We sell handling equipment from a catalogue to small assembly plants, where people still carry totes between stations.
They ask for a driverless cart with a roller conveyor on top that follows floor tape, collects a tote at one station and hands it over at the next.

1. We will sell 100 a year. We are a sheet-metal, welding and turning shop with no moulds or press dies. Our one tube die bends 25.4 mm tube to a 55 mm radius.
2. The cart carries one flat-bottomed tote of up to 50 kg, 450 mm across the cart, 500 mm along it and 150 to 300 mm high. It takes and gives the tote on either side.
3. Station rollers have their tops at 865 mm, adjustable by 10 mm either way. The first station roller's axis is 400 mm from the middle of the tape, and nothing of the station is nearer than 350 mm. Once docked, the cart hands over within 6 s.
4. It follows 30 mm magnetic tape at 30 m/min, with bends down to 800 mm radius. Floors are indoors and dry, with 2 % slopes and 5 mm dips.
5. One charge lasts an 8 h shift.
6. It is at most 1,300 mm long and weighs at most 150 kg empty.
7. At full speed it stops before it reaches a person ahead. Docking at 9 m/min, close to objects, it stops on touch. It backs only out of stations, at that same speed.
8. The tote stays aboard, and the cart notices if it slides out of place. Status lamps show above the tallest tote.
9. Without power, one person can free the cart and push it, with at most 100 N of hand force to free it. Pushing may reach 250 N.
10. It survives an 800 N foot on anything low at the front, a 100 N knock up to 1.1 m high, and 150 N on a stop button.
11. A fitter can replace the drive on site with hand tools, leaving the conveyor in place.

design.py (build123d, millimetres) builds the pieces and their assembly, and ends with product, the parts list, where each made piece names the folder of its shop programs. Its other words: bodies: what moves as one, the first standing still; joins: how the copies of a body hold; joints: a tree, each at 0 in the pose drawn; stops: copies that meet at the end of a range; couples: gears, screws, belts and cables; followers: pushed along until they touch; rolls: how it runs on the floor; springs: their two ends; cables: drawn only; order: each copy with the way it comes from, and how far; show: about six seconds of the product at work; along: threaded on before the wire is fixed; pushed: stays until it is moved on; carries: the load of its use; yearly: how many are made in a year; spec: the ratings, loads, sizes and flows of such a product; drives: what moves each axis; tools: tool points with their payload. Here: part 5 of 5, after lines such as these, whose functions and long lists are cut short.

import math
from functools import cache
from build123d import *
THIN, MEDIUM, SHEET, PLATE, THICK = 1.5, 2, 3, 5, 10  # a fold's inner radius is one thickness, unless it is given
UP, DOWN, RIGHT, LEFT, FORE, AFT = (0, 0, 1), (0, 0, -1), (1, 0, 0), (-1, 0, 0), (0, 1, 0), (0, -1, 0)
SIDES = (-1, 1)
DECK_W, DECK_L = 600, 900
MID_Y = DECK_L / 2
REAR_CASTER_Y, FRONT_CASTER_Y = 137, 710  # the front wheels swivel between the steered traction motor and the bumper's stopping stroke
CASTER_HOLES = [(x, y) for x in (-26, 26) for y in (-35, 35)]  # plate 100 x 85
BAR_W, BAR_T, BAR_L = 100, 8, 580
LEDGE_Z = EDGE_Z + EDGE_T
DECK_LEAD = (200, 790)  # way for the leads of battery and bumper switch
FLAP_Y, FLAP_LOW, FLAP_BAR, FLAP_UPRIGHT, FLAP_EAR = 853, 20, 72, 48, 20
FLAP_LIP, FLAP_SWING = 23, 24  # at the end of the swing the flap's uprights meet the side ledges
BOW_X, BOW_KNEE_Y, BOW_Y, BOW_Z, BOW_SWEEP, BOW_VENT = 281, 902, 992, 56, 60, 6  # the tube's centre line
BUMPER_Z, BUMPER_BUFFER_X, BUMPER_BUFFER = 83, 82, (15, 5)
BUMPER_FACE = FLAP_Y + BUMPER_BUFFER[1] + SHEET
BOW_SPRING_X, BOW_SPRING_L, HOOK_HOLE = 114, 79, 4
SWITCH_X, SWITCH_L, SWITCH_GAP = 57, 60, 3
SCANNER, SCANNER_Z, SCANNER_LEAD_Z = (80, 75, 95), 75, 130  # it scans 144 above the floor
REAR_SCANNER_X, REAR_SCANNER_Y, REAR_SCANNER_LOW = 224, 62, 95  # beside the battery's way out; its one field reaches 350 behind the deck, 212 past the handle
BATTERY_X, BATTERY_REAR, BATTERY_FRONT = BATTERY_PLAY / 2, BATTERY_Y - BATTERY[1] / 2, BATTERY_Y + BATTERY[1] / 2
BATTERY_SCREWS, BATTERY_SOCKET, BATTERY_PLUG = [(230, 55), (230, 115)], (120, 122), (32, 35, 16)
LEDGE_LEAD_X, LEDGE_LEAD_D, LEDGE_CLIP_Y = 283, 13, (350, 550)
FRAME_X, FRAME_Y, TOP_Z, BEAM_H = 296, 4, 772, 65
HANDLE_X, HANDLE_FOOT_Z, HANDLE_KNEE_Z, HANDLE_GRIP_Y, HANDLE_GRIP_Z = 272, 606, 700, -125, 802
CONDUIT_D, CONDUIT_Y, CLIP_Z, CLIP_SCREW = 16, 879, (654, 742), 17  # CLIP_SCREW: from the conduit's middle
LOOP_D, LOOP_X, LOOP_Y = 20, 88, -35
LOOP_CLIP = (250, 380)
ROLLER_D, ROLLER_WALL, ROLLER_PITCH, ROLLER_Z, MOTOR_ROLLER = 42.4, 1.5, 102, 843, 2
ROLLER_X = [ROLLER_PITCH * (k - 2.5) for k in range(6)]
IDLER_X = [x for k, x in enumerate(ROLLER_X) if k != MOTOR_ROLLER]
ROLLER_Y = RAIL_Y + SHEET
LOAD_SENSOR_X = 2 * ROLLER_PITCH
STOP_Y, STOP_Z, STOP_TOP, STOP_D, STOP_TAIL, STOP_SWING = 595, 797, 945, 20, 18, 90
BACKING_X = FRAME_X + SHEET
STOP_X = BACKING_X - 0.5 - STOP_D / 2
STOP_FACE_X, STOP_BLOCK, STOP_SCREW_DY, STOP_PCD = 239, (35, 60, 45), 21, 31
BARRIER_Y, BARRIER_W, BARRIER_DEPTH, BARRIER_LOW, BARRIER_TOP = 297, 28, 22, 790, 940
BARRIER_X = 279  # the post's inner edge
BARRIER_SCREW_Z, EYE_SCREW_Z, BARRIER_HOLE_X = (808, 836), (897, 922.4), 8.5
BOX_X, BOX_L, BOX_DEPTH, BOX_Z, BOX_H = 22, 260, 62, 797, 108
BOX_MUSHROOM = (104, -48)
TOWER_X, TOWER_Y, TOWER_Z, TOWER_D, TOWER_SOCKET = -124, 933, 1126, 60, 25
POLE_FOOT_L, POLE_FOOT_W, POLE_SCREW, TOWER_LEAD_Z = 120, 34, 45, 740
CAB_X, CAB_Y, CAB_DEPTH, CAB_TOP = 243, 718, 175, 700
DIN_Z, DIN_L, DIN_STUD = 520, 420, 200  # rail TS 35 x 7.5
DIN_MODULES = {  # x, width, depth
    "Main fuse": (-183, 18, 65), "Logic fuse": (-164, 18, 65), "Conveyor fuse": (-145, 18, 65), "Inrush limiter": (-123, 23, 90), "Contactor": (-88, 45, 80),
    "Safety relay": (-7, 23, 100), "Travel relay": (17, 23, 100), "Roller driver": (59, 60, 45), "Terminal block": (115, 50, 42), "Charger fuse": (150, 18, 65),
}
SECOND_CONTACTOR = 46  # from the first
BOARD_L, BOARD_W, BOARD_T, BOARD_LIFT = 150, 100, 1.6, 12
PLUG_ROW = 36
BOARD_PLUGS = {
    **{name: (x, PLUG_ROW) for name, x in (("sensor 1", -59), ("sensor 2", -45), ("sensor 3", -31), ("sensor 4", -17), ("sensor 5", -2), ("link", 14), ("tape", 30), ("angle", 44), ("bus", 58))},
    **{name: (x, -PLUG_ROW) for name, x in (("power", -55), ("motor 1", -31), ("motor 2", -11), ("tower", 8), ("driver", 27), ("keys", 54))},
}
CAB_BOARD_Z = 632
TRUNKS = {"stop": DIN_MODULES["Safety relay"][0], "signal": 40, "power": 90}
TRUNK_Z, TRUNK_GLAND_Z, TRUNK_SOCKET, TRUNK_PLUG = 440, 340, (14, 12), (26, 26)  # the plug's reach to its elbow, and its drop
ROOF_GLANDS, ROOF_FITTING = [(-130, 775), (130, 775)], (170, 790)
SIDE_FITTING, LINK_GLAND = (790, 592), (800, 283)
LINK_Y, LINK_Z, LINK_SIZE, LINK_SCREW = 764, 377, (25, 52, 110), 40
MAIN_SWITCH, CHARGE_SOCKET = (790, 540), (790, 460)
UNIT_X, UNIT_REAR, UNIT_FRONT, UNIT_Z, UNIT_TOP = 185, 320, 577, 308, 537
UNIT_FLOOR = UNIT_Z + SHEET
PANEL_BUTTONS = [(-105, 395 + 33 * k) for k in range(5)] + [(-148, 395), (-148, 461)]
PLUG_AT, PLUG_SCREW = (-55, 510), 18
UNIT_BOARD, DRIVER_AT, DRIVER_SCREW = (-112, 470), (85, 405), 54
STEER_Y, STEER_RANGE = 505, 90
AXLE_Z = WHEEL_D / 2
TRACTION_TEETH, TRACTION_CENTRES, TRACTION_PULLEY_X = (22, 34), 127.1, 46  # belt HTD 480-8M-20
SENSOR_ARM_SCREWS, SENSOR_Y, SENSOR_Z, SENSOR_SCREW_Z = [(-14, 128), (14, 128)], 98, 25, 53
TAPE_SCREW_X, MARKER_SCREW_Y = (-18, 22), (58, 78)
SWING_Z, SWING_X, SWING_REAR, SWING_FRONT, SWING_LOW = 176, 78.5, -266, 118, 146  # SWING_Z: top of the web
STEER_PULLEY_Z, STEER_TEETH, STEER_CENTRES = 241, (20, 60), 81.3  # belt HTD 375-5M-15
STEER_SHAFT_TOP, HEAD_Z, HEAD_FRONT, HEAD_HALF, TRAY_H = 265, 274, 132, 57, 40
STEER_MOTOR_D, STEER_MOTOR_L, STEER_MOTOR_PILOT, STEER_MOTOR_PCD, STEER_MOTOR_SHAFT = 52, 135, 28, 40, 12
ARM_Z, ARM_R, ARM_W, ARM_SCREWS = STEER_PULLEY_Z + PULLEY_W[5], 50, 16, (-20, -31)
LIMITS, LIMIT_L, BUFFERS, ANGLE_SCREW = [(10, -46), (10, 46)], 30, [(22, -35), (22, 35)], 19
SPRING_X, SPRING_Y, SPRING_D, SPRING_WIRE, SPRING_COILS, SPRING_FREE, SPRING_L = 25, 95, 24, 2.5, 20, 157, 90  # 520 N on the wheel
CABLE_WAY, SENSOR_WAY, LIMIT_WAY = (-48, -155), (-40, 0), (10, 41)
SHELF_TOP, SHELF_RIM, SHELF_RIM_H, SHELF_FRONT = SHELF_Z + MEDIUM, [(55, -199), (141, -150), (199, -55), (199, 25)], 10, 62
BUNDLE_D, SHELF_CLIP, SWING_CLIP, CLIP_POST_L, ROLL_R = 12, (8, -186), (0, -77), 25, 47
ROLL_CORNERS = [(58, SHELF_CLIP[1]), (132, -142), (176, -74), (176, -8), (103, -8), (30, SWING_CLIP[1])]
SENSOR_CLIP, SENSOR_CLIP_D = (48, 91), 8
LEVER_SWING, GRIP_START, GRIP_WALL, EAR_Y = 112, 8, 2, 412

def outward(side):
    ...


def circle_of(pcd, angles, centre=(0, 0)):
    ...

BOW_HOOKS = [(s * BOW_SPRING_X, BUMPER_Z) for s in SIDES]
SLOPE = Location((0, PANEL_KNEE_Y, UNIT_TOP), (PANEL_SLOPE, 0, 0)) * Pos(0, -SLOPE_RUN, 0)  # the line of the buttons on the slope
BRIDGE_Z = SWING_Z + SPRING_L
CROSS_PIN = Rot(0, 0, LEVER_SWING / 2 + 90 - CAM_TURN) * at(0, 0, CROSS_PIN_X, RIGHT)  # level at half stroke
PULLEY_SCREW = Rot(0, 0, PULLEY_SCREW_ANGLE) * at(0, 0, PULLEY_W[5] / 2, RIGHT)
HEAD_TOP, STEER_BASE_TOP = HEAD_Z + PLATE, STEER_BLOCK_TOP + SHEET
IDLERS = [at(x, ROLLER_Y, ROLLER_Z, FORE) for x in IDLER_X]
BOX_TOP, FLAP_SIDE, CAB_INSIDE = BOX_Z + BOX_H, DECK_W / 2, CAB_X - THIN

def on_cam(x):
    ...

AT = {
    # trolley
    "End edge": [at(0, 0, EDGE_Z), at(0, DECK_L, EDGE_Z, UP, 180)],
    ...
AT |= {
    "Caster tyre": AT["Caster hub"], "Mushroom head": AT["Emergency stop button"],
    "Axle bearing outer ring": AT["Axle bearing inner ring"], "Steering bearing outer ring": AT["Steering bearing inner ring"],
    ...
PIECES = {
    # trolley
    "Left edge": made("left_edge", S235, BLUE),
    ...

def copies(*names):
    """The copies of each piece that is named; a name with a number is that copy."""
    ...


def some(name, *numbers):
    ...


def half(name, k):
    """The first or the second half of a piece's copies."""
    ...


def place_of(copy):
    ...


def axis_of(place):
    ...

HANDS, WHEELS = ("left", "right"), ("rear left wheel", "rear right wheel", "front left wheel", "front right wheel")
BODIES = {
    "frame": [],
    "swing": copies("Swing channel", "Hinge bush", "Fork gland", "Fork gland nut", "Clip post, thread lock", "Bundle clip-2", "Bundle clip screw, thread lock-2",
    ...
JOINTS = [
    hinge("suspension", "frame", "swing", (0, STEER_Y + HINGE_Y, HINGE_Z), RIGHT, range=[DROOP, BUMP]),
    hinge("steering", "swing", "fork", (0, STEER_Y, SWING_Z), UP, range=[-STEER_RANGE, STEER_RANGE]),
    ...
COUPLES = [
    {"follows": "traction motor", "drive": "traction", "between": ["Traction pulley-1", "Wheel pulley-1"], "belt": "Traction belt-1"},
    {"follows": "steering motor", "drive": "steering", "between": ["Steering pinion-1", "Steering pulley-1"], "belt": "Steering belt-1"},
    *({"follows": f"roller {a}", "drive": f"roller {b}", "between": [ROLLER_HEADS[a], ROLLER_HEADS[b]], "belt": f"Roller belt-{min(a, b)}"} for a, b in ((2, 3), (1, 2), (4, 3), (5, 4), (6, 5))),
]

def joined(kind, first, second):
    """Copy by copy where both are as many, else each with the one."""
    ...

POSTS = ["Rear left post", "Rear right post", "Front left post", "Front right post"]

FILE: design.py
JOINS = [
    # MIG fillet and lap welds
    *joined("weld", ["Left edge"], ["End edge", "Caster bar", "Corner block-1", "Corner block-3"]),
    *joined("weld", ["Right edge"], ["End edge", "Caster bar", "Corner block-2", "Corner block-4"]),
    *joined("weld", ["Bumper stop", "Pivot weld nut"], ["End edge-2", "Left edge", "Right edge"]),
    *joined("weld", ["Scanner bracket", "Channel stiffener", "Tyre guard"], ["End edge-1", "Mounting channel", "Lead shelf"]),
    *joined("weld", POSTS, ["Rear sill", "Rear sill", "Front sill", "Front sill"]),
    *joined("weld", POSTS, ["Rear beam", "Rear beam", "Front beam", "Front beam"]),
    *joined("weld", POSTS, ["Left beam", "Right beam"] * 2),
    *joined("weld", ["Gusset"], POSTS), *joined("weld", ["Gusset"], ["Left beam", "Right beam"] * 2),
    *joined("weld", ["Backing plate"], ["Left beam", "Right beam"]),
    *joined("weld", ["Fork crown"], ["Short cheek", "Long cheek"]),
    *joined("weld", ["Lift lever", "Tower pole", "Bumper bow"], ["Lift shaft", "Pole foot", "Bumper flap"]),
    # press fits
    *joined("press", ["Roller head"], ["Roller tube"]), *joined("press", ["Roller cap"], ["Roller tube"]),
    *joined("press", ["Roller bearing outer ring"], [f"Roller {end}-{k + 1}" for k in range(len(IDLERS)) for end in ("head", "cap")]),
    *joined("press", ["Tyre band"], ["Wheel hub"]), *joined("press", ["Hinge bush"], ["Swing channel"]), *joined("press", ["Lift bush"], ["Lift stand"]),
    *joined("press", ["Steering bearing outer ring"], ["Bearing block"]),
    *joined("press", ["Stop bush", "Rest pin", "Cross pin", "Lever grip"], ["Stop block", "Lift stand", "Lift shaft", "Lift lever"]),
    *joined("press", ["Cam bearing inner ring"], ["Lift cam"]),
    *joined("press", ["Barrier clinch nut"], some("Barrier post", 1, 1, 2, 2)), *joined("press", ["Lid clinch nut"], ["Button box"]), *joined("press", ["Box stud"], ["Rear rail"]),
    *joined("press", ["Deck clinch nut"], ["Deck tray"]), *joined("press", ["Foot clinch nut"], ["Unit foot"]), *joined("press", ["Bridge clinch nut"], ["Mounting channel"]),
    *joined("press", ["Shell clinch nut"], ["Unit shell"]), *joined("press", ["Front clinch nut"], ["Unit front"]),
    *joined("press", half("Board standoff", 1) + ["Bracket clinch nut", "Driver clinch nut"], ["Unit base"]), *joined("press", half("Board standoff", 2) + ["Rail stud"], ["Cabinet"]),
    *joined("glue", ["Steering magnet", "Magnet holder"], ["Magnet holder", "Steering shaft"]),
    *joined("clamp", list(DIN_MODULES), ["DIN rail"]),
]


# ================================================================ order of assembly
def put(way, travel, *names):
    return [{"put": copies(*names), "from": list(way), "travel": travel}]


def first(*names):
    return [{"put": copies(*names)}]


def axial(travel, *names):
    """Each goes in along its own axis, as a screw or a nut does."""
    ways = {}
    for copy in copies(*names):
        ways.setdefault(axis_of(place_of(copy)), []).append(copy)
    return [step for way, group in ways.items() for step in put(way, travel, *group)]


def by_path(moves, *names):
    return [{"put": copies(*names), "path": [list(move) for move in moves]}]


def aside(name, way, travel, *steps):
    return [{"group": name, "steps": sum(steps, [])}, *put(way, travel, "@" + name)]


def wound(name):  # an endless belt is slipped over its wheels and then tensioned or stretched
    return [{"put": [copy], "in_place": "wound"} for copy in copies(name)]


def trunks(part):
    return [f"{name.title()} trunk {part}" for name in TRUNKS]


def rings(name, k):
    return f"{name} bearing inner ring-{k}", f"{name} bearing outer ring-{k}"


def idler(k):
    return aside(f"idler {k}", UP, 80, first(f"Roller tube-{k}"), put(AFT, 20, f"Roller head-{k}"), put(FORE, 20, f"Roller cap-{k}"), put(FORE, 880, f"Roller shaft-{k}"),
                 put(AFT, 20, *rings("Roller", 2 * k - 1)), put(FORE, 20, *rings("Roller", 2 * k)), put(AFT, 10, f"Roller spacer-{2 * k - 1}"), put(FORE, 10, f"Roller spacer-{2 * k}"))


def load_stop(k):
    return aside(f"stop {k}", UP, 120, first(f"Stop block-{k}"), axial(35, f"Stop bush-{k}"), put(outward(3 - 2 * k), 20, f"Stop motor-{k}", f"Stop motor shaft-{k}"),
                 axial(45, *some("Stop motor screw, thread lock", *range(4 * k - 3, 4 * k + 1))), axial(40, f"Stop axle-{k}"), put(outward(2 * k - 3), 25, f"Stop pin-{k}"), axial(20, f"Stop set screw, thread lock-{k}"))


def barrier(k):
    pair = (2 * k - 1, 2 * k)
    return aside(f"barrier {k}", UP, 60, first(f"Barrier post-{k}"), axial(5, *some("Barrier clinch nut", *pair)), put(outward(3 - 2 * k), 25, f"Barrier eye-{k}"), axial(12, *some("Barrier eye screw", *pair)),
                 put(AFT if k == 1 else FORE, 10, f"Barrier foot-{k}"), axial(12, *some("Barrier post screw, thread lock", *pair)))


SLOPE_UP = axis_of(SLOPE)
TROLLEY = [
    first("Left edge"), put(AFT, 60, "End edge-1"), put(FORE, 60, "End edge-2"), put(RIGHT, 60, "Right edge"), put(DOWN, 20, "Caster bar", "Bumper stop", "Scanner bracket"), put(UP, 50, "Corner block"),
    put(UP, 30, "Pivot weld nut"), axial(10, "Ledge clip"), axial(10, "Ledge clip screw, thread lock"),
    aside("deck", UP, 50, first("Deck tray"), axial(5, "Deck clinch nut")), axial(20, "Deck rivet"), axial(10, "Floor grommet-1", "Deck peg"),
    *(put(DOWN, 20, f"Fixed caster-{k}", f"Caster hub-{k}", f"Caster tyre-{k}") for k in (1, 2)),
    *(put(DOWN, 20, f"Swivel caster plate-{k}", f"Swivel caster fork-{k}", f"Caster hub-{k + 2}", f"Caster tyre-{k + 2}") for k in (1, 2)),
    *(by_path([(0, 0, -18), (2.5 * x, 2.5 * y, 0)], *copies("Caster screw, thread lock")[k::len(CASTER_HOLES)]) for k, (x, y) in enumerate(CASTER_HOLES)),
    axial(10, "Bumper buffer", "Scanner grommet"), put(FORE, 60, "Bumper switch"), put(FORE, 60, "Bumper switch nut"), put(FORE, 80, "Obstacle sensor-1"), put(AFT, 80, "Obstacle sensor-2"), axial(15, "Obstacle sensor screw, thread lock"),
    aside("bumper", DOWN, 200, first("Bumper flap"), put(FORE, 30, "Bumper bow")), axial(20, "Bumper pivot, thread lock"), put(UP, 30, "Bumper spring"),
]
FORK = aside(
    "fork", DOWN, 130, first("Fork crown"), put(DOWN, 20, "Short cheek", "Long cheek"), put(UP, 15, "Steering shaft"), axial(20, "Flange screw, thread lock"),
    aside("wheel", DOWN, 150, first("Wheel hub"), put(RIGHT, 55, "Tyre band", "Drive tyre"), put(RIGHT, 10, "Tyre ring"), axial(15, "Tyre ring screw, thread lock")), aside("axle", RIGHT, 90, first("Axle"), put(DOWN, 10, "Hub key")),
    put(LEFT, 20, *rings("Axle", 1)), put(RIGHT, 55, *rings("Axle", 2)), put(LEFT, 10, "Bearing retainer-1"), put(RIGHT, 45, "Bearing retainer-2"), axial(15, "Retainer screw, thread lock"),
    put(LEFT, 60, "Traction motor", "Traction motor shaft"), axial(5, "Traction motor washer"), axial(25, "Traction motor screw, thread lock"), put(DOWN, 40, "Pulley key"), put(RIGHT, 40, "Wheel pulley"),
    aside("belt and pulley", RIGHT, 40, first("Traction belt"), by_path([(0, 70, 0), (40, 0, 0)], "Traction pulley")),  # the motor is slid in, then drawn out and tightened by an open spanner
    axial(10, "Axle end plate"), axial(20, "Axle screw, thread lock"), put(RIGHT, 10, "Traction pulley washer"), put(RIGHT, 15, "Traction pulley screw, thread lock"),
    axial(50, "Guard post"), put(RIGHT, 45, "Belt guard"), axial(12, "Guard screw, thread lock"),
    aside("shelf", UP, 150, first("Lead shelf"), put(UP, 10, "Tyre guard"), axial(10, "Bundle clip-1"), axial(12, "Bundle clip screw, thread lock-1"), axial(10, "Bundle clip nut")), axial(15, "Shelf screw, thread lock"))
DRIVE_UNIT = aside(
    "drive", DOWN, 200, first("Swing channel"), axial(10, "Hinge bush", "Fork gland"), axial(10, "Fork gland nut"),
    aside("bearing block", UP, 10, first("Bearing block"), put(DOWN, 20, *rings("Steering", 1)), put(UP, 50, "Bearing spacer"), put(UP, 20, *rings("Steering", 2))), axial(20, "Block screw, thread lock"),
    put(UP, 10, "Tie rod"), axial(20, "Tie rod screw, thread lock"), axial(10, "Clip post, thread lock"), axial(10, "Bundle clip-2"), axial(12, "Bundle clip screw, thread lock-2"),
    FORK, put(UP, 50, "Steering lock nut"),
    aside("mounting", UP, 180, first("Mounting channel"), put(DOWN, 45, "Channel stiffener"), axial(10, "Bridge clinch nut", "Channel grommet"),
          aside("stand", UP, 10, first("Lift stand"), axial(20, "Lift bush"), put(LEFT, 20, "Rest pin")), axial(30, "Stand screw, thread lock")),
    put(LEFT, 185, "Hinge pin"), put(DOWN, 20, "Hinge clip"), put(UP, 40, "Wheel spring"),
    aside("bridge", UP, 120, first("Spring bridge"), put(DOWN, 10, "Guide pin"), axial(15, "Guide pin screw, thread lock")), axial(15, "Bridge screw, thread lock"), axial(5, "Droop washer"), axial(15, "Droop screw, thread lock"),
    aside("floor sensors", FORE, 200, first("Sensor arm"), put(FORE, 10, "Tape sensor"), put(LEFT, 10, "Marker sensor"), axial(15, "Floor sensor screw"),
          axial(10, "Sensor clip"), axial(10, "Sensor clip screw, thread lock")), axial(15, "Sensor arm screw, thread lock"))
STEERING = [
    aside("steering base", UP, 60, first("Steering base"), put(UP, 10, "Steering pillar"), axial(20, "Pillar screw, thread lock")), axial(20, "Steering base screw, thread lock"),
    put(RIGHT, 20, "Steering key"), put(UP, 45, "Steering pulley"), put(axis_of(PULLEY_SCREW), 45, "Steering pulley screw, thread lock"), put(UP, 20, "Steering arm"), axial(15, "Steering arm screw, thread lock"),
    put(UP, 10, "Magnet holder"), put(UP, 10, "Steering magnet"), wound("Steering belt"),  # laid slack round the large pulley; the pinion comes down into it
    aside("steering head", UP, 60, first("Steering head"),
          aside("steering motor", DOWN, 145, first("Motor plate"), put(UP, 30, "Steering motor", "Steering motor shaft"), axial(15, "Steering motor screw, thread lock"), put(DOWN, 30, "Steering pinion"), put(LEFT, 15, "Pinion set screw, thread lock")),
          axial(12, "Motor plate screw, thread lock"), axial(10, "Steering buffer"), axial(30, "Steering limit switch"), axial(25, "Limit switch nut"), put(UP, 15, "Steering angle sensor"), axial(12, "Angle sensor screw")),
    axial(20, "Steering head screw, thread lock"),
]
LIFT = [
    aside("lift lever", LEFT, 90, first("Lift shaft"), put(LEFT, 15, "Lift lever"), put(axis_of(on_cam(0) * CROSS_PIN), 35, "Cross pin"), put(AFT, 150, "Lever grip")),
    put(tuple(on_cam(0).x_axis.direction), 10, "Cam key"), aside("cam", RIGHT, 25, first("Lift cam"), put(RIGHT, 10, *rings("Cam", 1))), put(RIGHT, 10, "Cam washer"), put(RIGHT, 15, "Cam screw, thread lock"),
    put(UP, 10, "Crosshead"), axial(25, "Crosshead screw, thread lock"),
]
MIDDLE_UNIT = [
    *(aside(f"foot {k}", UP, 10, first(f"Unit foot-{k}"), axial(5, f"Foot clinch nut-{k}")) for k in (1, 2)), axial(15, "Foot screw, thread lock"), axial(10, "Foot nut"),
    aside("middle unit", UP, 130, first("Unit base"), axial(5, "Bracket clinch nut", "Driver clinch nut"), axial(12, "Unit grommet"),
          put(DOWN, 15, *half("Board standoff", 1)), put(DOWN, 10, "Left wheel bracket", "Right wheel bracket"), axial(12, "Bracket screw, thread lock"),
          put(FORE, 40, "Unit wheel"), axial(40, "Unit wheel axle"), axial(10, "Unit wheel nut, thread lock"), put(UP, 10, "Control board-1", "Traction driver"), axial(10, *half("Board screw", 1), "Driver screw, thread lock"),
          aside("shell", UP, 60, first("Unit shell"), axial(5, "Shell clinch nut"),
                aside("front", FORE, 70, first("Unit front"), axial(5, "Front clinch nut"), axial(20, *trunks("socket")), axial(20, *trunks("nut")), put(FORE, 15, *trunks("plug"))),
                axial(12, "Front screw, thread lock", "Brow screw, thread lock")),
          axial(12, "Shell screw, thread lock")),
    axial(25, "Unit knob"),
    aside("panel", UP, 60, first("Control panel"), axial(35, "Panel selector"), axial(35, "Selector nut"), put(SLOPE_UP, 50, "Emergency stop button-2", "Mushroom head-2"), axial(45, "Mushroom nut-2"),
          put(UP, 10, "Link plug"), axial(12, "Plug screw")), axial(12, "Panel screw, thread lock"),
]
UPPER_FRAME = [
    aside("upper frame", UP, 400, first("Left beam"), put(RIGHT, 20, "Rear left post", "Front left post"), put(RIGHT, 20, "Gusset-1", "Gusset-3"), put(DOWN, 20, "Rear sill", "Front sill"), put(UP, 20, "Rear right post", "Front right post"),
          put(UP, 80, "Rear beam", "Front beam"), put(RIGHT, 20, "Gusset-2", "Gusset-4"), put(RIGHT, 20, "Right beam"), put(LEFT, 20, "Backing plate-1"), put(RIGHT, 20, "Backing plate-2")),
    by_path([(0, 0, 25), (0, 100, 0)], *half("Frame knob", 1)), by_path([(0, 0, 25), (0, -100, 0)], *half("Frame knob", 2)), axial(55, "Post screw, thread lock"),
]
CABINET = [
    put(UP, 10, "Cabinet foot"),
    [{"group": "cabinet", "steps": sum([
        first("Cabinet"), put(AFT, 15, *half("Board standoff", 2), "Rail stud"), axial(10, "Floor grommet-2"),
        aside("switchgear", FORE, 200, first("DIN rail"), *(put(RIGHT, DIN_L, copy) for copy in copies(*DIN_MODULES))), axial(10, "Stud nut, thread lock"), put(FORE, 20, "Control board-2"), axial(10, *half("Board screw", 2)),
        axial(12, "Trunk gland"), axial(10, "Trunk gland nut"), put(FORE, 40, "Door jamb"), axial(10, "Jamb screw, thread lock")], [])}],
    by_path([(0, 0, 1), (0, 220, 0)], "@cabinet"),
    *(by_path([(0, 0, 20), (-60 * s, 0, 0), (0, 180, 0)], copy) for s, copy in zip(SIDES, copies("Cabinet foot screw, thread lock"))),
    by_path([(0, 0, 12), (-30, 0, 0)], "Loop fitting-2"), axial(12, "Lead gland"), axial(50, "Lead gland nut"),
    axial(12, "Conduit fitting", "Link gland"), axial(50, "Main switch", "Charging socket"), axial(50, "Loop fitting nut-2", "Conduit fitting nut", "Link gland nut", "Switch nut"),
    put(LEFT, 20, "Optical link"), axial(45, "Link screw"),
]
CONVEYOR = [
    load_stop(1), load_stop(2), axial(100, "Stop block screw, thread lock"), barrier(1), barrier(2), axial(100, "Barrier foot screw, thread lock"), axial(30, "Load sensor"), axial(100, "Load sensor nut"),
    axial(100, "Conduit clip", "Loop clip"), axial(100, "Lower clip screw", "Upper clip screw", "Loop clip screw"), axial(10, "Loop clip nut"),
    aside("rear rail", UP, 20, first("Rear rail"), put(FORE, 45, "Box stud")), axial(15, *half("Rail screw, thread lock", 1)), axial(10, *half("Rail nut", 1)), put(FORE, 10, "Guide plate-1"),
    put(FORE, 30, "Motor roller", "Motor roller tube"), *(idler(k + 1) for k in range(len(IDLERS))), axial(20, *copies("Roller screw, thread lock")[:len(ROLLER_X)]), wound("Roller belt"),
    put(FORE, 30, "Guide plate-2"), put(FORE, 70, "Front rail"), axial(15, *half("Rail screw, thread lock", 2)), axial(10, *half("Rail nut", 2)), axial(20, *copies("Roller screw, thread lock")[len(ROLLER_X):]), axial(15, "Motor roller nut"),
]
FITTINGS = [
    put(AFT, 40, "Box spacer"),
    aside("button box", AFT, 60, first("Button box"), axial(5, "Lid clinch nut"),
          *(put(UP, 35, f"Box button-{k + 1}", cap) for k, cap in enumerate(copies("Black cap", "Green cap", "Red cap"))), axial(35, "Box button nut"),
          put(UP, 50, "Emergency stop button-1", "Mushroom head-1"), axial(45, "Mushroom nut-1"), axial(12, "Loop fitting-1"), axial(10, "Loop fitting nut-1")),
    axial(15, "Box nut"), put(AFT, 70, "Box lid"), axial(12, "Lid screw, thread lock"),
    aside("handle", AFT, 60, first("Handle"), put(DOWN, 60, "Handle core")), axial(40, "Handle screw, thread lock"), *(by_path([(0, 15, 0), (-120 * s, 0, 0)], *half("Handle nut", k + 1)) for k, s in enumerate(SIDES)),
    aside("tower pole", UP, 20, first("Pole foot"), put(UP, 10, "Tower pole")), axial(25, "Pole screw"), axial(15, "Pole nut"), axial(15, "Pole grommet", "Beam grommet"),
    put(UP, 35, "Tower base", "Tower green lamp", "Tower red lamp", "Tower cap"), put(FORE, 20, "Tower set screw"),
    axial(15, "Cabinet screw, thread lock"),
    put(FORE, 30, "Cabinet door"), axial(10, "Door screw, thread lock"),
    put(DOWN, 20, "Battery tray"), axial(15, "Battery tray screw, thread lock"), put(AFT, 290, "Battery"), axial(15, "Battery screw, thread lock"), put(AFT, 20, "Battery plug"),
]
ORDER = sum([*TROLLEY, DRIVE_UNIT, axial(20, "Mounting screw, thread lock"), *STEERING, *LIFT, *MIDDLE_UNIT, *UPPER_FRAME, *CABINET, *CONVEYOR, *FITTINGS], [])


# ================================================================ cables
def lead(d, *corners, finish="black rubber", radius=None):
    """A cable along straight runs with round bends. A body's name or a radius among the corners holds for those after it."""
    body, radius, bodies, radii, points = "frame", radius or 3.5 * d, [], [], []
    for corner in corners:
        if isinstance(corner, str):
            body = corner
        elif isinstance(corner, (int, float)):
            radius = corner
        else:
            bodies.append(body)
            radii.append(radius)
            points.append(Vector(corner))
    runs = [(b - a).normalized() for a, b in zip(points, points[1:])]
    through = [(bodies[0], points[0], runs[0])]
    for body, radius, point, before, after in zip(bodies[1:], radii[1:], points[1:], runs, runs[1:]):
        leg = radius * math.tan(math.radians(before.get_angle(after)) / 2)
        through += [(body, point - before * leg, before), (body, point + after * leg, after)]
    through.append((bodies[-1], points[-1], runs[-1]))
    return cable(d, finish, *(b for a, b in zip([None] + through, through) if not a or (b[1] - a[1]).length > 1))


def cable(d, finish, *through):
    return {"d": d, "finish": finish, "through": [[body, [round(v, 1) for v in point], [round(v, 3) + 0 for v in Vector(way).normalized()]] for body, point, way in through]}


def plug(board, name, rise):
    """The last two corners of a lead that comes straight into a plug; board 0 is the unit's and 1 the cabinet's."""
    return [tuple((AT["Control board"][board] * Pos(*BOARD_PLUGS[name], z)).position) for z in (rise, BOARD_T + 1)]


def terminal(name, end, reach, aside=0):
    """The last two corners of a wire that comes into the top (1) or the bottom (-1) of a module on the rail."""
    x, _, deep = DIN_MODULES[name]
    return [(x + aside, CAB_Y + 0.45 * deep, DIN_Z + end * z) for z in (42 + reach, 42)]


def under(button, aside, depth=30, reach=14):
    """The last two corners of a wire that comes into a button from behind."""
    return [tuple((button * Pos(0, aside, -z)).position) for z in (depth + reach, depth)]


def jumper(d, start, end, finish="red rubber"):
    return lead(d, *start[::-1], *end, finish=finish)

def battery_lead(side, end, finish):
    """One of the two wires: up behind the caster bar, along the right ledge and through the deck into the cabinet."""
    dx, (x, z), level_z, rear = side * 3.2, BATTERY_SOCKET, LEDGE_Z + LEDGE_LEAD_D / 2 + 2.5, REAR_CASTER_Y - BAR_W / 2 - 14
    return lead(6, (x + dx, BATTERY_REAR - BATTERY_PLUG[1], z), (x + dx, rear, z), (x + dx, rear, level_z), (x + dx, 130 - dx / 2, level_z), (LEDGE_LEAD_X + dx, 280 - dx / 2, level_z), (LEDGE_LEAD_X + dx, 640 + dx / 2, level_z),
                (DECK_LEAD[0] + dx, 730 + dx / 2, level_z), (DECK_LEAD[0] + dx, DECK_LEAD[1] - 2, level_z), (DECK_LEAD[0] + dx, DECK_LEAD[1] - 2, end[0][2]), *end, finish=finish)


def trunk(name, *end):
    """From its plug on the unit, with a bend to spare for pulling that, through a gland into the cabinet."""
    x, y = TRUNKS[name], UNIT_FRONT + TRUNK_SOCKET[1] + TRUNK_PLUG[0]
    return lead(7 if name == "signal" else 9, (x, y, TRUNK_Z - TRUNK_PLUG[1]), (x, y, TRUNK_GLAND_Z), (x, end[0][1], TRUNK_GLAND_Z), *end)


def socket(name, reach):
    """The first two corners of a lead from the back of a trunk's socket."""
    return [(TRUNKS[name], UNIT_FRONT - TRUNK_SOCKET[0] - y, TRUNK_Z) for y in (0, reach)]


def from_roof(side, dx, dy, z, name):
    """Down through a gland and on to a plug of the cabinet's board."""
    x, y = ROOF_GLANDS[side > 0][0] + dx, ROOF_GLANDS[side > 0][1] + dy
    end = plug(1, name, y - CAB_Y - BOARD_LIFT)
    return [(x, y, z), (x, y, end[0][2]), *end]


def into_unit(x, y, z, name):
    return ["frame", (x, y, z), *plug(0, name, z - UNIT_Z - BOARD_LIFT)]


def conveyor_leads(s, k):
    eye_x, eye_y = s * (BARRIER_X + 9), BARRIER_Y + s * 7
    return [
        lead(4.5, (s * (STOP_FACE_X - 98), STOP_Y, STOP_Z), (s * 122, STOP_Y, STOP_Z), (s * 130, 700, 755), *from_roof(s, 0, -6, 755, f"motor {k}")),
        lead(3.5, (s * LOAD_SENSOR_X, MID_Y, TOP_Z - 20), (s * LOAD_SENSOR_X, MID_Y, 730), (s * 136, 560, 730), *from_roof(s, s * 6, 0, 730, f"sensor {k}")),
        lead(3.5, (eye_x, eye_y, EYE_SCREW_Z[0] - 4), (eye_x - s * 4, BARRIER_Y - s * 4, 850), (eye_x - s * 4, BARRIER_Y - s * 4, 785), (s * 170, BARRIER_Y - s * 4, 785), (s * 124, 400, 742),
             *from_roof(s, -s * 6, 0, 742, f"sensor {k + 2}")),
    ]


def fork_lead(d, start, left, up, end):
    """Through the shelf's clip, round the rolling loop to the swing channel's clip, and up through its gland into the unit. left, up: its place in the bundle."""
    ring = BUNDLE_D / 2 + 2.5
    way = [Vector(-36, SHELF_CLIP[1], SHELF_TOP + ring), *(Vector(*corner, SHELF_TOP + ring) for corner in ROLL_CORNERS[:-1]),
           *(Vector(x, SWING_CLIP[1], SWING_Z - PLATE - CLIP_POST_L - ring) for x in (ROLL_CORNERS[-1][0], CABLE_WAY[0])), Vector(*CABLE_WAY, SWING_Z - 27)]
    normals = [Vector(UP).cross(b - a).normalized() for a, b in zip(way, way[1:])]
    mitres = [normals[0], *((a + b) / (1 + a.dot(b)) for a, b in zip(normals, normals[1:])), normals[-1]]
    near, *loop, wrap, bend, (x, y, z) = (tuple(point + mitre * left + Vector(0, STEER_Y, up)) for point, mitre in zip(way, mitres))
    return lead(d, "fork", *((u, STEER_Y + v, w) for u, v, w in start), near, ROLL_R, *loop, "swing", wrap, 3.5 * d, bend, (x, y + up, z), "frame", *end(x, y + up))


def to_driver(z, dx):
    return lambda x, y: [(x, y, z), (DRIVER_AT[0] + dx, DRIVER_AT[1] + 20, z), (DRIVER_AT[0] + dx, DRIVER_AT[1] + 20, DRIVER_TOP)]


def from_front(dx, dy, z):
    """Up through the deck's and the cabinet's grommets, beside the battery's wires."""
    return [(DECK_LEAD[0] + dx, DECK_LEAD[1] + dy, height) for height in (SCANNER_LEAD_Z + 20, z)]


def front_of(name, reach, aside=0, up=0):
    """The last two corners of a lead that comes into the front of a module on the rail."""
    x, _, deep = DIN_MODULES[name]
    return [(x + aside, CAB_Y + THIN + deep + y, DIN_Z + up) for y in (reach, 0)]


SWITCH_END, SOCKET_END = (CAB_X - 45, *MAIN_SWITCH), (CAB_X - 30, *CHARGE_SOCKET)
DRIVER_TOP, LOOP_Z, FRONT_CONDUIT_X = UNIT_FLOOR + 38, TOP_Z - SHEET - LOOP_D / 2 - 2.5, -BACKING_X - CONDUIT_D / 2 - 2.5
LINK_X, PANEL_UNDER, SENSOR_RISER = -CAB_X - LINK_SIZE[0] / 2, UNIT_TOP - 30, (SENSOR_WAY[0], STEER_Y + SENSOR_WAY[1])

# Rails; the terminal block has a group each for battery, logic, motor and 0 V
#   24 V battery   LiFePO4, 25.6 V 40 Ah, of which a shift takes 75 %; its plug, main fuse 20 A, main switch, terminal block; 4 mm2
#   24 V logic     through the logic fuse 3 A: both boards (fuse 2 A on each), both safety relays, contactor coils, scanners, sensors, tower, traction brake
#   24 V motor     through both contactors in series and the inrush limiter (5 A at closing), 20 A at peak: traction driver, and the bridges of both boards (fuse 4 A on each)
#   24 V conveyor  from the motor rail through the conveyor fuse 5 A: roller driver
#   5 V            a converter on each board, 0.2 A: controller, angle sensors, bus
#   charger        charging socket through the charger fuse 10 A to the battery side of the main switch
# Loads and inputs; a lead to a motor, sensor or board is one sheathed cable with all the cores that its part needs
#   traction motor                           traction driver 20 A, by the fork's 6 mm lead; all four fork leads are drag-chain cable
#   its Hall encoder and brake               traction driver, by a 4 mm fork lead; the brake's supply comes through a contact of each safety relay, not from the motor rail
#   traction driver                          unit board's driver plug: speed, run and reverse out; speed pulses (0.9 mm each) and alarm back
#   steering motor                           unit board, bridge 1 (limited to 2 A), 4 mm lead
#   steering angle sensor, limit switches    unit board: angle, sensor 1 and 2
#   tape and marker sensors                  unit board: tape (offset and track present; no track, or a broken lead, stops the cart), sensor 5, by the fork's two thin leads
#   panel selectors                          unit board: keys, by the panel loom with a core for each selector and a common
#   optical link                             unit board: link, four bits each way, by the thin outside lead and the link plug; its supply by the loop under it
#   motor roller, Hall encoder and brake     roller driver 4 A, by the front conduit; commands, speed pulses (0.5 mm each) and alarm on the cabinet board's driver plug
#   stop motors and their angle sensors      cabinet board, bridges 1 and 2, through the roof glands
#   load sensors, barrier eyes               cabinet board: sensor 1 to 4, through the roof glands
#   signal tower, state of both relays       cabinet board: tower, sensor 5
#   scanner's warning field and field sets   cabinet board: link. A warning slows and halts the cart under power. The board picks the short field for docking and
#                                            backing away, and the scanner accepts it only while the driver's speed pulses show creep
#   scanners' safe outputs                   travel relay: opens both torque-off channels and the brake line, and closes again when the field has been free for 2 s;
#                                            steering, rollers and load stops keep their power
#   box buttons                              cabinet board: keys, by the loop conduit; one green button resets the safety relay
#   both stop buttons and the bumper switch  in series into the safety relay, which drops both contactors and opens the brake line: all drives stop and both brakes close;
#                                            it resets only if both mirror contacts have closed, so a welded contactor is found
#   between unit and cabinet                 three plugged trunks: stop (the unit's stop button, torque off, brake line, speed pulses); signal (RS-485); power (both 24 V rails)
# The two boards are alike; the plugs that one of them doesn't need stay empty.
CABLES = [
    # outside
    lead(LOOP_D, (LOOP_X, LOOP_Y, BOX_Z - 4), (LOOP_X, LOOP_Y, 643), (LOOP_X + 50, LOOP_Y + 115, 643), (LOOP_X + 66, LOOP_Y + 135, LOOP_Z), (LOOP_CLIP[0], 300, LOOP_Z), (LOOP_CLIP[0], 500, LOOP_Z),
         (ROOF_FITTING[0], 620, LOOP_Z), (ROOF_FITTING[0], 660, LOOP_Z), (ROOF_FITTING[0], 712, CAB_TOP + 80), (*ROOF_FITTING, CAB_TOP + 80), (*ROOF_FITTING, CAB_TOP - 6), radius=3.05 * LOOP_D),
    lead(CONDUIT_D, (-110, 903, 820), (FRONT_CONDUIT_X, 903, 820), (FRONT_CONDUIT_X, CONDUIT_Y, 755), (FRONT_CONDUIT_X, CONDUIT_Y, 725), (FRONT_CONDUIT_X + SHEET, CONDUIT_Y, 675),
         (FRONT_CONDUIT_X + SHEET, CONDUIT_Y, SIDE_FITTING[1] + 11), (-302, *SIDE_FITTING), (6 - CAB_X, *SIDE_FITTING), radius=3.05 * CONDUIT_D),
    cable(4, "black rubber", ("frame", (LINK_X, LINK_Y, LINK_Z + LINK_SIZE[2] / 2), UP), ("frame", (LINK_X, 725, 515), (0.1, -1, 0.9)), ("frame", (-215, 660, 560), (0.8, -1, 0.45)),
          ("frame", (-125, 585, 585), (1, -0.8, 0)), ("frame", (PLUG_AT[0] - 10, PLUG_AT[1] + 27, UNIT_TOP + 38), (0.6, -1, -0.1))),
    lead(5, (LINK_X - 6, LINK_Y - 8, LINK_Z - LINK_SIZE[2] / 2), (LINK_X - 6, LINK_Y - 8, 300), (-CAB_X - 42, LINK_Y + 5, LINK_GLAND[1]), (-CAB_X - 42, *LINK_GLAND), (-222, *LINK_GLAND), (-222, LINK_GLAND[0], 415),
         (DIN_MODULES["Terminal block"][0] - 18, LINK_GLAND[0] - 15, 415), *terminal("Terminal block", -1, 63, -18), radius=15.5),
    trunk("stop", (TRUNKS["stop"], CAB_Y + 45, DIN_Z - 42)), trunk("signal", *plug(1, "bus", 110)),
    trunk("power", (TRUNKS["power"], CAB_Y + 85, DIN_Z), (DIN_MODULES["Terminal block"][0], CAB_Y + 43.5, DIN_Z)),
    # conveyor and tower
    *conveyor_leads(-1, 1), *conveyor_leads(1, 2),
    lead(5, (ROLLER_X[MOTOR_ROLLER], DECK_L - ROLLER_Y + 15, ROLLER_Z), (ROLLER_X[MOTOR_ROLLER], 918, ROLLER_Z), (-90, 903, 820), (-112, 903, 820)),
    lead(5, (TOWER_X, TOWER_Y, TOWER_Z + 60), (TOWER_X, TOWER_Y, TOWER_LEAD_Z), (TOWER_X, 860, TOWER_LEAD_Z), *from_roof(-1, 0, 6, TOWER_LEAD_Z, "tower")),
    # button box
    *(lead(3, *under(place, 0, depth, 15 + k)[::-1], (*way, BOX_Z + 32), (*way, BOX_Z + 2))
      for k, ((place, depth), way) in enumerate(zip([(p, 30) for p in AT["Box button"]] + [(AT["Emergency stop button"][0], 42)], circle_of(13, range(-324, 1, 36), (LOOP_X, LOOP_Y))))),
    # cabinet
    battery_lead(-1, terminal("Main fuse", -1, 165), "red rubber"), battery_lead(1, terminal("Terminal block", -1, 60, 18), "black rubber"),
    lead(6, *terminal("Main fuse", 1, 24)[::-1], (-100, 850, 586), (150, 850, 586), (160, *MAIN_SWITCH), SWITCH_END, finish="red rubber"),
    lead(6, (SWITCH_END[0] + 20, MAIN_SWITCH[0], MAIN_SWITCH[1] + 10.5), (SWITCH_END[0] + 20, MAIN_SWITCH[0], DIN_Z + 75), *terminal("Terminal block", 1, 33, 18), finish="red rubber"),
    lead(4.5, (SWITCH_END[0] + 6, MAIN_SWITCH[0] - 10.5, MAIN_SWITCH[1]), (SWITCH_END[0] + 6, 745, MAIN_SWITCH[1]), (175, 745, DIN_Z + 60), *terminal("Charger fuse", 1, 18), finish="red rubber"),
    lead(4.5, *terminal("Charger fuse", -1, 20)[::-1], (185, CHARGE_SOCKET[0] - 4, CHARGE_SOCKET[1]), (SOCKET_END[0], CHARGE_SOCKET[0] - 4, CHARGE_SOCKET[1]), finish="red rubber"),
    lead(4.5, (SOCKET_END[0], CHARGE_SOCKET[0] + 4, CHARGE_SOCKET[1]), (132, CHARGE_SOCKET[0] + 4, CHARGE_SOCKET[1]), *front_of("Terminal block", 32.5, 17)),
    jumper(3, terminal("Terminal block", -1, 40, -3), terminal("Logic fuse", -1, 40)), jumper(3, terminal("Logic fuse", 1, 22), terminal("Terminal block", 1, 19, -10)),
    jumper(4.5, terminal("Terminal block", -1, 22, 4), terminal("Contactor", -1, 22, SECOND_CONTACTOR)), jumper(4.5, terminal("Contactor", 1, 16, SECOND_CONTACTOR - 8), terminal("Contactor", 1, 16)),
    jumper(4.5, terminal("Contactor", -1, 18, 4), terminal("Inrush limiter", -1, 18, 5)), jumper(4.5, terminal("Inrush limiter", -1, 48, -5), terminal("Terminal block", -1, 48, 11)),
    jumper(3, terminal("Inrush limiter", 1, 12), terminal("Conveyor fuse", 1, 12)), jumper(3, terminal("Conveyor fuse", -1, 31), terminal("Roller driver", -1, 31, -20)),
    jumper(3, terminal("Terminal block", -1, 12, -10), terminal("Roller driver", -1, 12, 20), "black rubber"),
    jumper(4, terminal("Safety relay", 1, 15, -8), terminal("Contactor", 1, 15, SECOND_CONTACTOR - 2), "black rubber"),  # coil and mirror contact of each contactor
    lead(4, *front_of("Safety relay", 16, -6, -12)[::-1], (DIN_MODULES["Contactor"][0], CAB_Y + 117.5, DIN_Z - 12), front_of("Contactor", 0, 0, -12)[1]),
    jumper(3, terminal("Terminal block", 1, 12, -18), terminal("Travel relay", 1, 12, 8), "black rubber"),
    jumper(4, terminal("Travel relay", 1, 15, 3), terminal("Safety relay", 1, 15, -2), "black rubber"),  # supply, and the contacts that the stop trunk takes to the traction driver
    lead(3, *front_of("Travel relay", 13, 0, 15)[::-1], *plug(1, "sensor 5", 102.5)),
    lead(5, *terminal("Terminal block", 1, 78)[::-1], (DIN_MODULES["Terminal block"][0], 800, 640), (BOARD_PLUGS["power"][0], 800, 640), *plug(1, "power", 40)),
    lead(4, *plug(1, "driver", 30)[::-1], (72, 785, 620), *front_of("Roller driver", 20.5, 13)),
    lead(5, (6 - CAB_X, *SIDE_FITTING), (-190, *SIDE_FITTING), (-150, 855, 560), *front_of("Roller driver", 90.5, -22, -15)),
    lead(6, (*ROOF_FITTING, CAB_TOP - 6), (*ROOF_FITTING, CAB_BOARD_Z + PLUG_ROW), *plug(1, "keys", ROOF_FITTING[1] - CAB_Y - BOARD_LIFT)),
    lead(4, (ROOF_FITTING[0], ROOF_FITTING[1] + 6, CAB_TOP - 6), (ROOF_FITTING[0], ROOF_FITTING[1] + 6, 625), (TRUNKS["stop"], 865, 625), *front_of("Safety relay", 45.5, 0, 12)),
    # scanners and bumper switch; the rear scanner's lead rides on the battery's two wires
    lead(4, (REAR_SCANNER_X, REAR_SCANNER_Y - 3, SCANNER_LEAD_Z), (REAR_SCANNER_X, 81, SCANNER_LEAD_Z), (REAR_SCANNER_X, 81, 197), (LEDGE_LEAD_X, 170, 197), 21, (LEDGE_LEAD_X, 330, 193), (LEDGE_LEAD_X, 640, 193),
         (DECK_LEAD[0], 730, 193), (DECK_LEAD[0], DECK_LEAD[1] - 8, 193), (DECK_LEAD[0], DECK_LEAD[1] - 8, 404), *terminal("Travel relay", -1, 74, 6)),
    lead(4, (-1.8, BUMPER_FACE + 3, SCANNER_LEAD_Z), (-1.8, 830, SCANNER_LEAD_Z), (150, 830, SCANNER_LEAD_Z + 20), *from_front(-5, 5, 395), (150, 775, 395), *terminal("Travel relay", -1, 83)),
    lead(3.5, (2, BUMPER_FACE + 3, SCANNER_LEAD_Z), (2, 836, SCANNER_LEAD_Z), (152, 836, SCANNER_LEAD_Z + 20), *from_front(0, 7.5, 430), (BOARD_PLUGS["link"][0], 875, 480), *plug(1, "link", 145)),
    lead(4, (SWITCH_X, FLAP_Y + SWITCH_GAP + SWITCH_L, BUMPER_Z), (SWITCH_X, 931, BUMPER_Z), (SWITCH_X, 931, 113), (SWITCH_X, 882, 113), (135, 882, 120), (DECK_LEAD[0] + 5, 840, SCANNER_LEAD_Z + 20),
         *from_front(5, 5, 378), (150, 778, 378), *terminal("Safety relay", -1, 100, 8)),
    # middle unit
    lead(5, *socket("signal", 50), (-40, 500, TRUNK_Z), *plug(0, "bus", TRUNK_Z - UNIT_Z - BOARD_LIFT)),
    lead(9, *socket("power", 35), (DRIVER_AT[0] + 25, DRIVER_AT[1], TRUNK_Z), (DRIVER_AT[0] + 25, DRIVER_AT[1], DRIVER_TOP)),
    lead(5, (DRIVER_AT[0] - 25, DRIVER_AT[1] - 20, DRIVER_TOP), *into_unit(DRIVER_AT[0] - 25, DRIVER_AT[1] - 20, 385, "power")),
    lead(4, (DRIVER_AT[0] - 25, DRIVER_AT[1], DRIVER_TOP), *into_unit(DRIVER_AT[0] - 25, DRIVER_AT[1], 400, "driver")),
    lead(4, "swing", (STEER_CENTRES, STEER_Y, HEAD_Z + STEER_MOTOR_L), *into_unit(STEER_CENTRES, STEER_Y, 462, "motor 1")),
    lead(3, "swing", (-13.5, STEER_Y, HEAD_TOP + 6), (*SENSOR_RISER, HEAD_TOP + 6), *into_unit(*SENSOR_RISER, 355, "angle")),
    *(lead(3, "swing", (x, STEER_Y + y, ARM_Z + PLATE + 1 + LIMIT_L), *into_unit(x, STEER_Y + y, 360 + 5 * k, f"sensor {k + 1}")) for k, (x, y) in enumerate(LIMITS)),
    lead(4, (*PLUG_AT, UNIT_TOP), *into_unit(*PLUG_AT, 475, "link")),
    lead(5, (*PANEL_BUTTONS[2], PANEL_UNDER), *into_unit(*PANEL_BUTTONS[2], 420, "keys")),
    *(jumper(3, under(AT["Panel selector"][a], -4), under(AT["Panel selector"][b], 4), "black rubber") for a, b in ((0, 1), (1, 2), (2, 3), (3, 4), (5, 0), (6, 2), (1, 7), (7, 8))),
    lead(4, *under(AT["Emergency stop button"][1], 0, 42, 23)[::-1], (TRUNKS["stop"], 480, 485), *socket("stop", 25)[::-1]),
    lead(5, *((x + 4.5, y, z - 2) for x, y, z in socket("stop", 100)), (DRIVER_AT[0], DRIVER_AT[1], TRUNK_Z - 2), (DRIVER_AT[0], DRIVER_AT[1], DRIVER_TOP)),
    # from the fork
    fork_lead(6, [(-108, -TRACTION_CENTRES, AXLE_Z + 28), (-108, -TRACTION_CENTRES, 132)], 0, -3, to_driver(415, 0)),
    fork_lead(4, [(-122, -TRACTION_CENTRES, AXLE_Z + 28), (-122, -TRACTION_CENTRES, 136)], -3.6, 1, to_driver(425, -12)),
    fork_lead(4, [(-48, SENSOR_Y + 12, SENSOR_Z + 38), (-48, SENSOR_Y + 12, SENSOR_CLIP[1] + 1.5), (-48, -60, SENSOR_CLIP[1] + 1.5), (-48, -92, 114), (-48, -140, 114)], 3.6, 1, lambda x, y: into_unit(x, y, 375, "tape")),
    fork_lead(3.5, [(-45.5, MARKER_SCREW_Y[1], SENSOR_Z + 38), (-45.5, MARKER_SCREW_Y[1], SENSOR_CLIP[1] - 1.9), (-45.5, -56, SENSOR_CLIP[1] - 1.9), (-56, -92, 114), (-56, -140, 114)], 0, 3.9, lambda x, y: into_unit(x, y, 345, "sensor 5")),
]

product = {
    "name": "Roller conveyor top AGV cart",
    "yearly": 100,
    "pieces": PIECES,
    "bodies": BODIES,
    "joins": JOINS,
    "joints": JOINTS,
    "couples": COUPLES,
    "followers": [{"joint": "suspension", "between": ["Crosshead-1", "Cam bearing outer ring-1"], "pushed": True}],  # the cam only lifts; the springs bring the wheel down until it meets the floor
    "stops": [
        {"joint": "lift", "at": 0, "between": ["Cross pin-1", "Rest pin-1"]},
        {"joint": "lift", "at": LEVER_SWING, "between": ["Cross pin-1", "Rest pin-1"]},
        {"joint": "bumper", "at": 0, "between": ["Bumper flap-1", "Bumper buffer-1"]},
        {"joint": "bumper", "at": FLAP_SWING, "between": ["Bumper flap-1", "Left edge-1"]},
    ],
    "springs": [
        *({"copy": copy, "from": ["frame", [s * SPRING_X, STEER_Y + SPRING_Y, BRIDGE_Z]], "to": ["swing", [s * SPRING_X, STEER_Y + SPRING_Y, SWING_Z]]} for s, copy in zip(SIDES, copies("Wheel spring"))),
        *({"copy": copy, "from": ["frame", [x, FLAP_Y + BOW_SPRING_L, z]], "to": ["bumper", [x, FLAP_Y, z]]} for (x, z), copy in zip(BOW_HOOKS, copies("Bumper spring"))),
    ],
    "drives": [
        {"joint": "traction", "by": ["Traction motor-1", "Traction motor shaft-1"], "rated": 17, "peak": 30, "speed": 388, "brake": True},
        {"joint": "steering", "by": ["Steering motor-1", "Steering motor shaft-1"], "rated": 8, "peak": 16, "speed": 60},
        {"joint": f"roller {MOTOR_ROLLER + 1}", "by": ["Motor roller-1", "Motor roller tube-1"], "rated": 2.5, "peak": 5, "speed": 537, "brake": True},
        *({"joint": f"{hand} stop", "by": [f"Stop motor-{k + 1}", f"Stop motor shaft-{k + 1}"], "rated": 1, "peak": 3, "speed": 90} for k, hand in enumerate(HANDS)),
    ],
    "rolls": {"along": list(FORE), "wheels": [["traction", "Drive tyre-1"], *([wheel, f"Caster tyre-{k + 1}"] for k, wheel in enumerate(WHEELS))], "driven_by": "traction"},
    "tools": [{"on": "Roller shaft-3", "at": [IDLER_X[2], STOP_Y, ROLLER_Z], "payload_kg": 50}],  # the tote lies on the four middle rollers
    "carries": [{"on": some("Roller tube", 2, 3, 4) + ["Motor roller tube-1"], "newtons": 500}],
    "cables": CABLES,
    "order": ORDER,
    "show": [
        {"move": {"traction": 300}, "seconds": 1},
        {"move": {"steering": 45}, "seconds": 0.8},
        {"move": {"steering": 0}, "seconds": 0.8},
        {"move": {f"roller {MOTOR_ROLLER + 1}": -27}, "seconds": 0.3},
        {"move": {"left stop": STOP_SWING, "right stop": STOP_SWING}, "seconds": 1},
        {"move": {f"roller {MOTOR_ROLLER + 1}": 720}, "seconds": 1.4, "steady": True},
        {"move": {"left stop": 0, "right stop": 0}, "seconds": 1},
        {"move": {"lift": LEVER_SWING}, "seconds": 0.7},
    ],
    "spec": {"grams": 127000, "volts": 24, "watts": 96, "run_hours": 8, "use": "indoor factory floor", "loads": [
        {"joint": "lift", "newtons": 250},
        {"on": "Bumper bow-1", "newtons": 250, "way": list(AFT), "at": [0, BOW_Y, BOW_Z]},
        {"on": "Bumper bow-1", "newtons": 250, "way": list(AFT), "at": [BOW_X, BOW_KNEE_Y, BOW_Z]},
        {"on": "Bumper bow-1", "newtons": 800, "way": list(DOWN), "at": [0, BOW_Y, BOW_Z]},  # someone treads on it
        {"on": "Handle-1", "newtons": 250, "way": list(FORE), "at": [0, HANDLE_GRIP_Y, HANDLE_GRIP_Z]},
        {"on": "Stop pin-1", "newtons": 280, "way": list(LEFT), "at": [-STOP_X, STOP_Y, 900]},  # a full tote at conveyor speed
        {"on": "Barrier post-1", "newtons": 100, "way": list(FORE), "at": [-BARRIER_X - BARRIER_DEPTH, BARRIER_Y, BARRIER_TOP]},
        {"on": "Tower pole-1", "newtons": 100, "way": list(FORE), "at": [TOWER_X, TOWER_Y, TOWER_Z]},
        {"on": "Button box-1", "newtons": 150, "way": list(DOWN), "at": [*BOX_MUSHROOM, BOX_TOP]},
    ]},
}
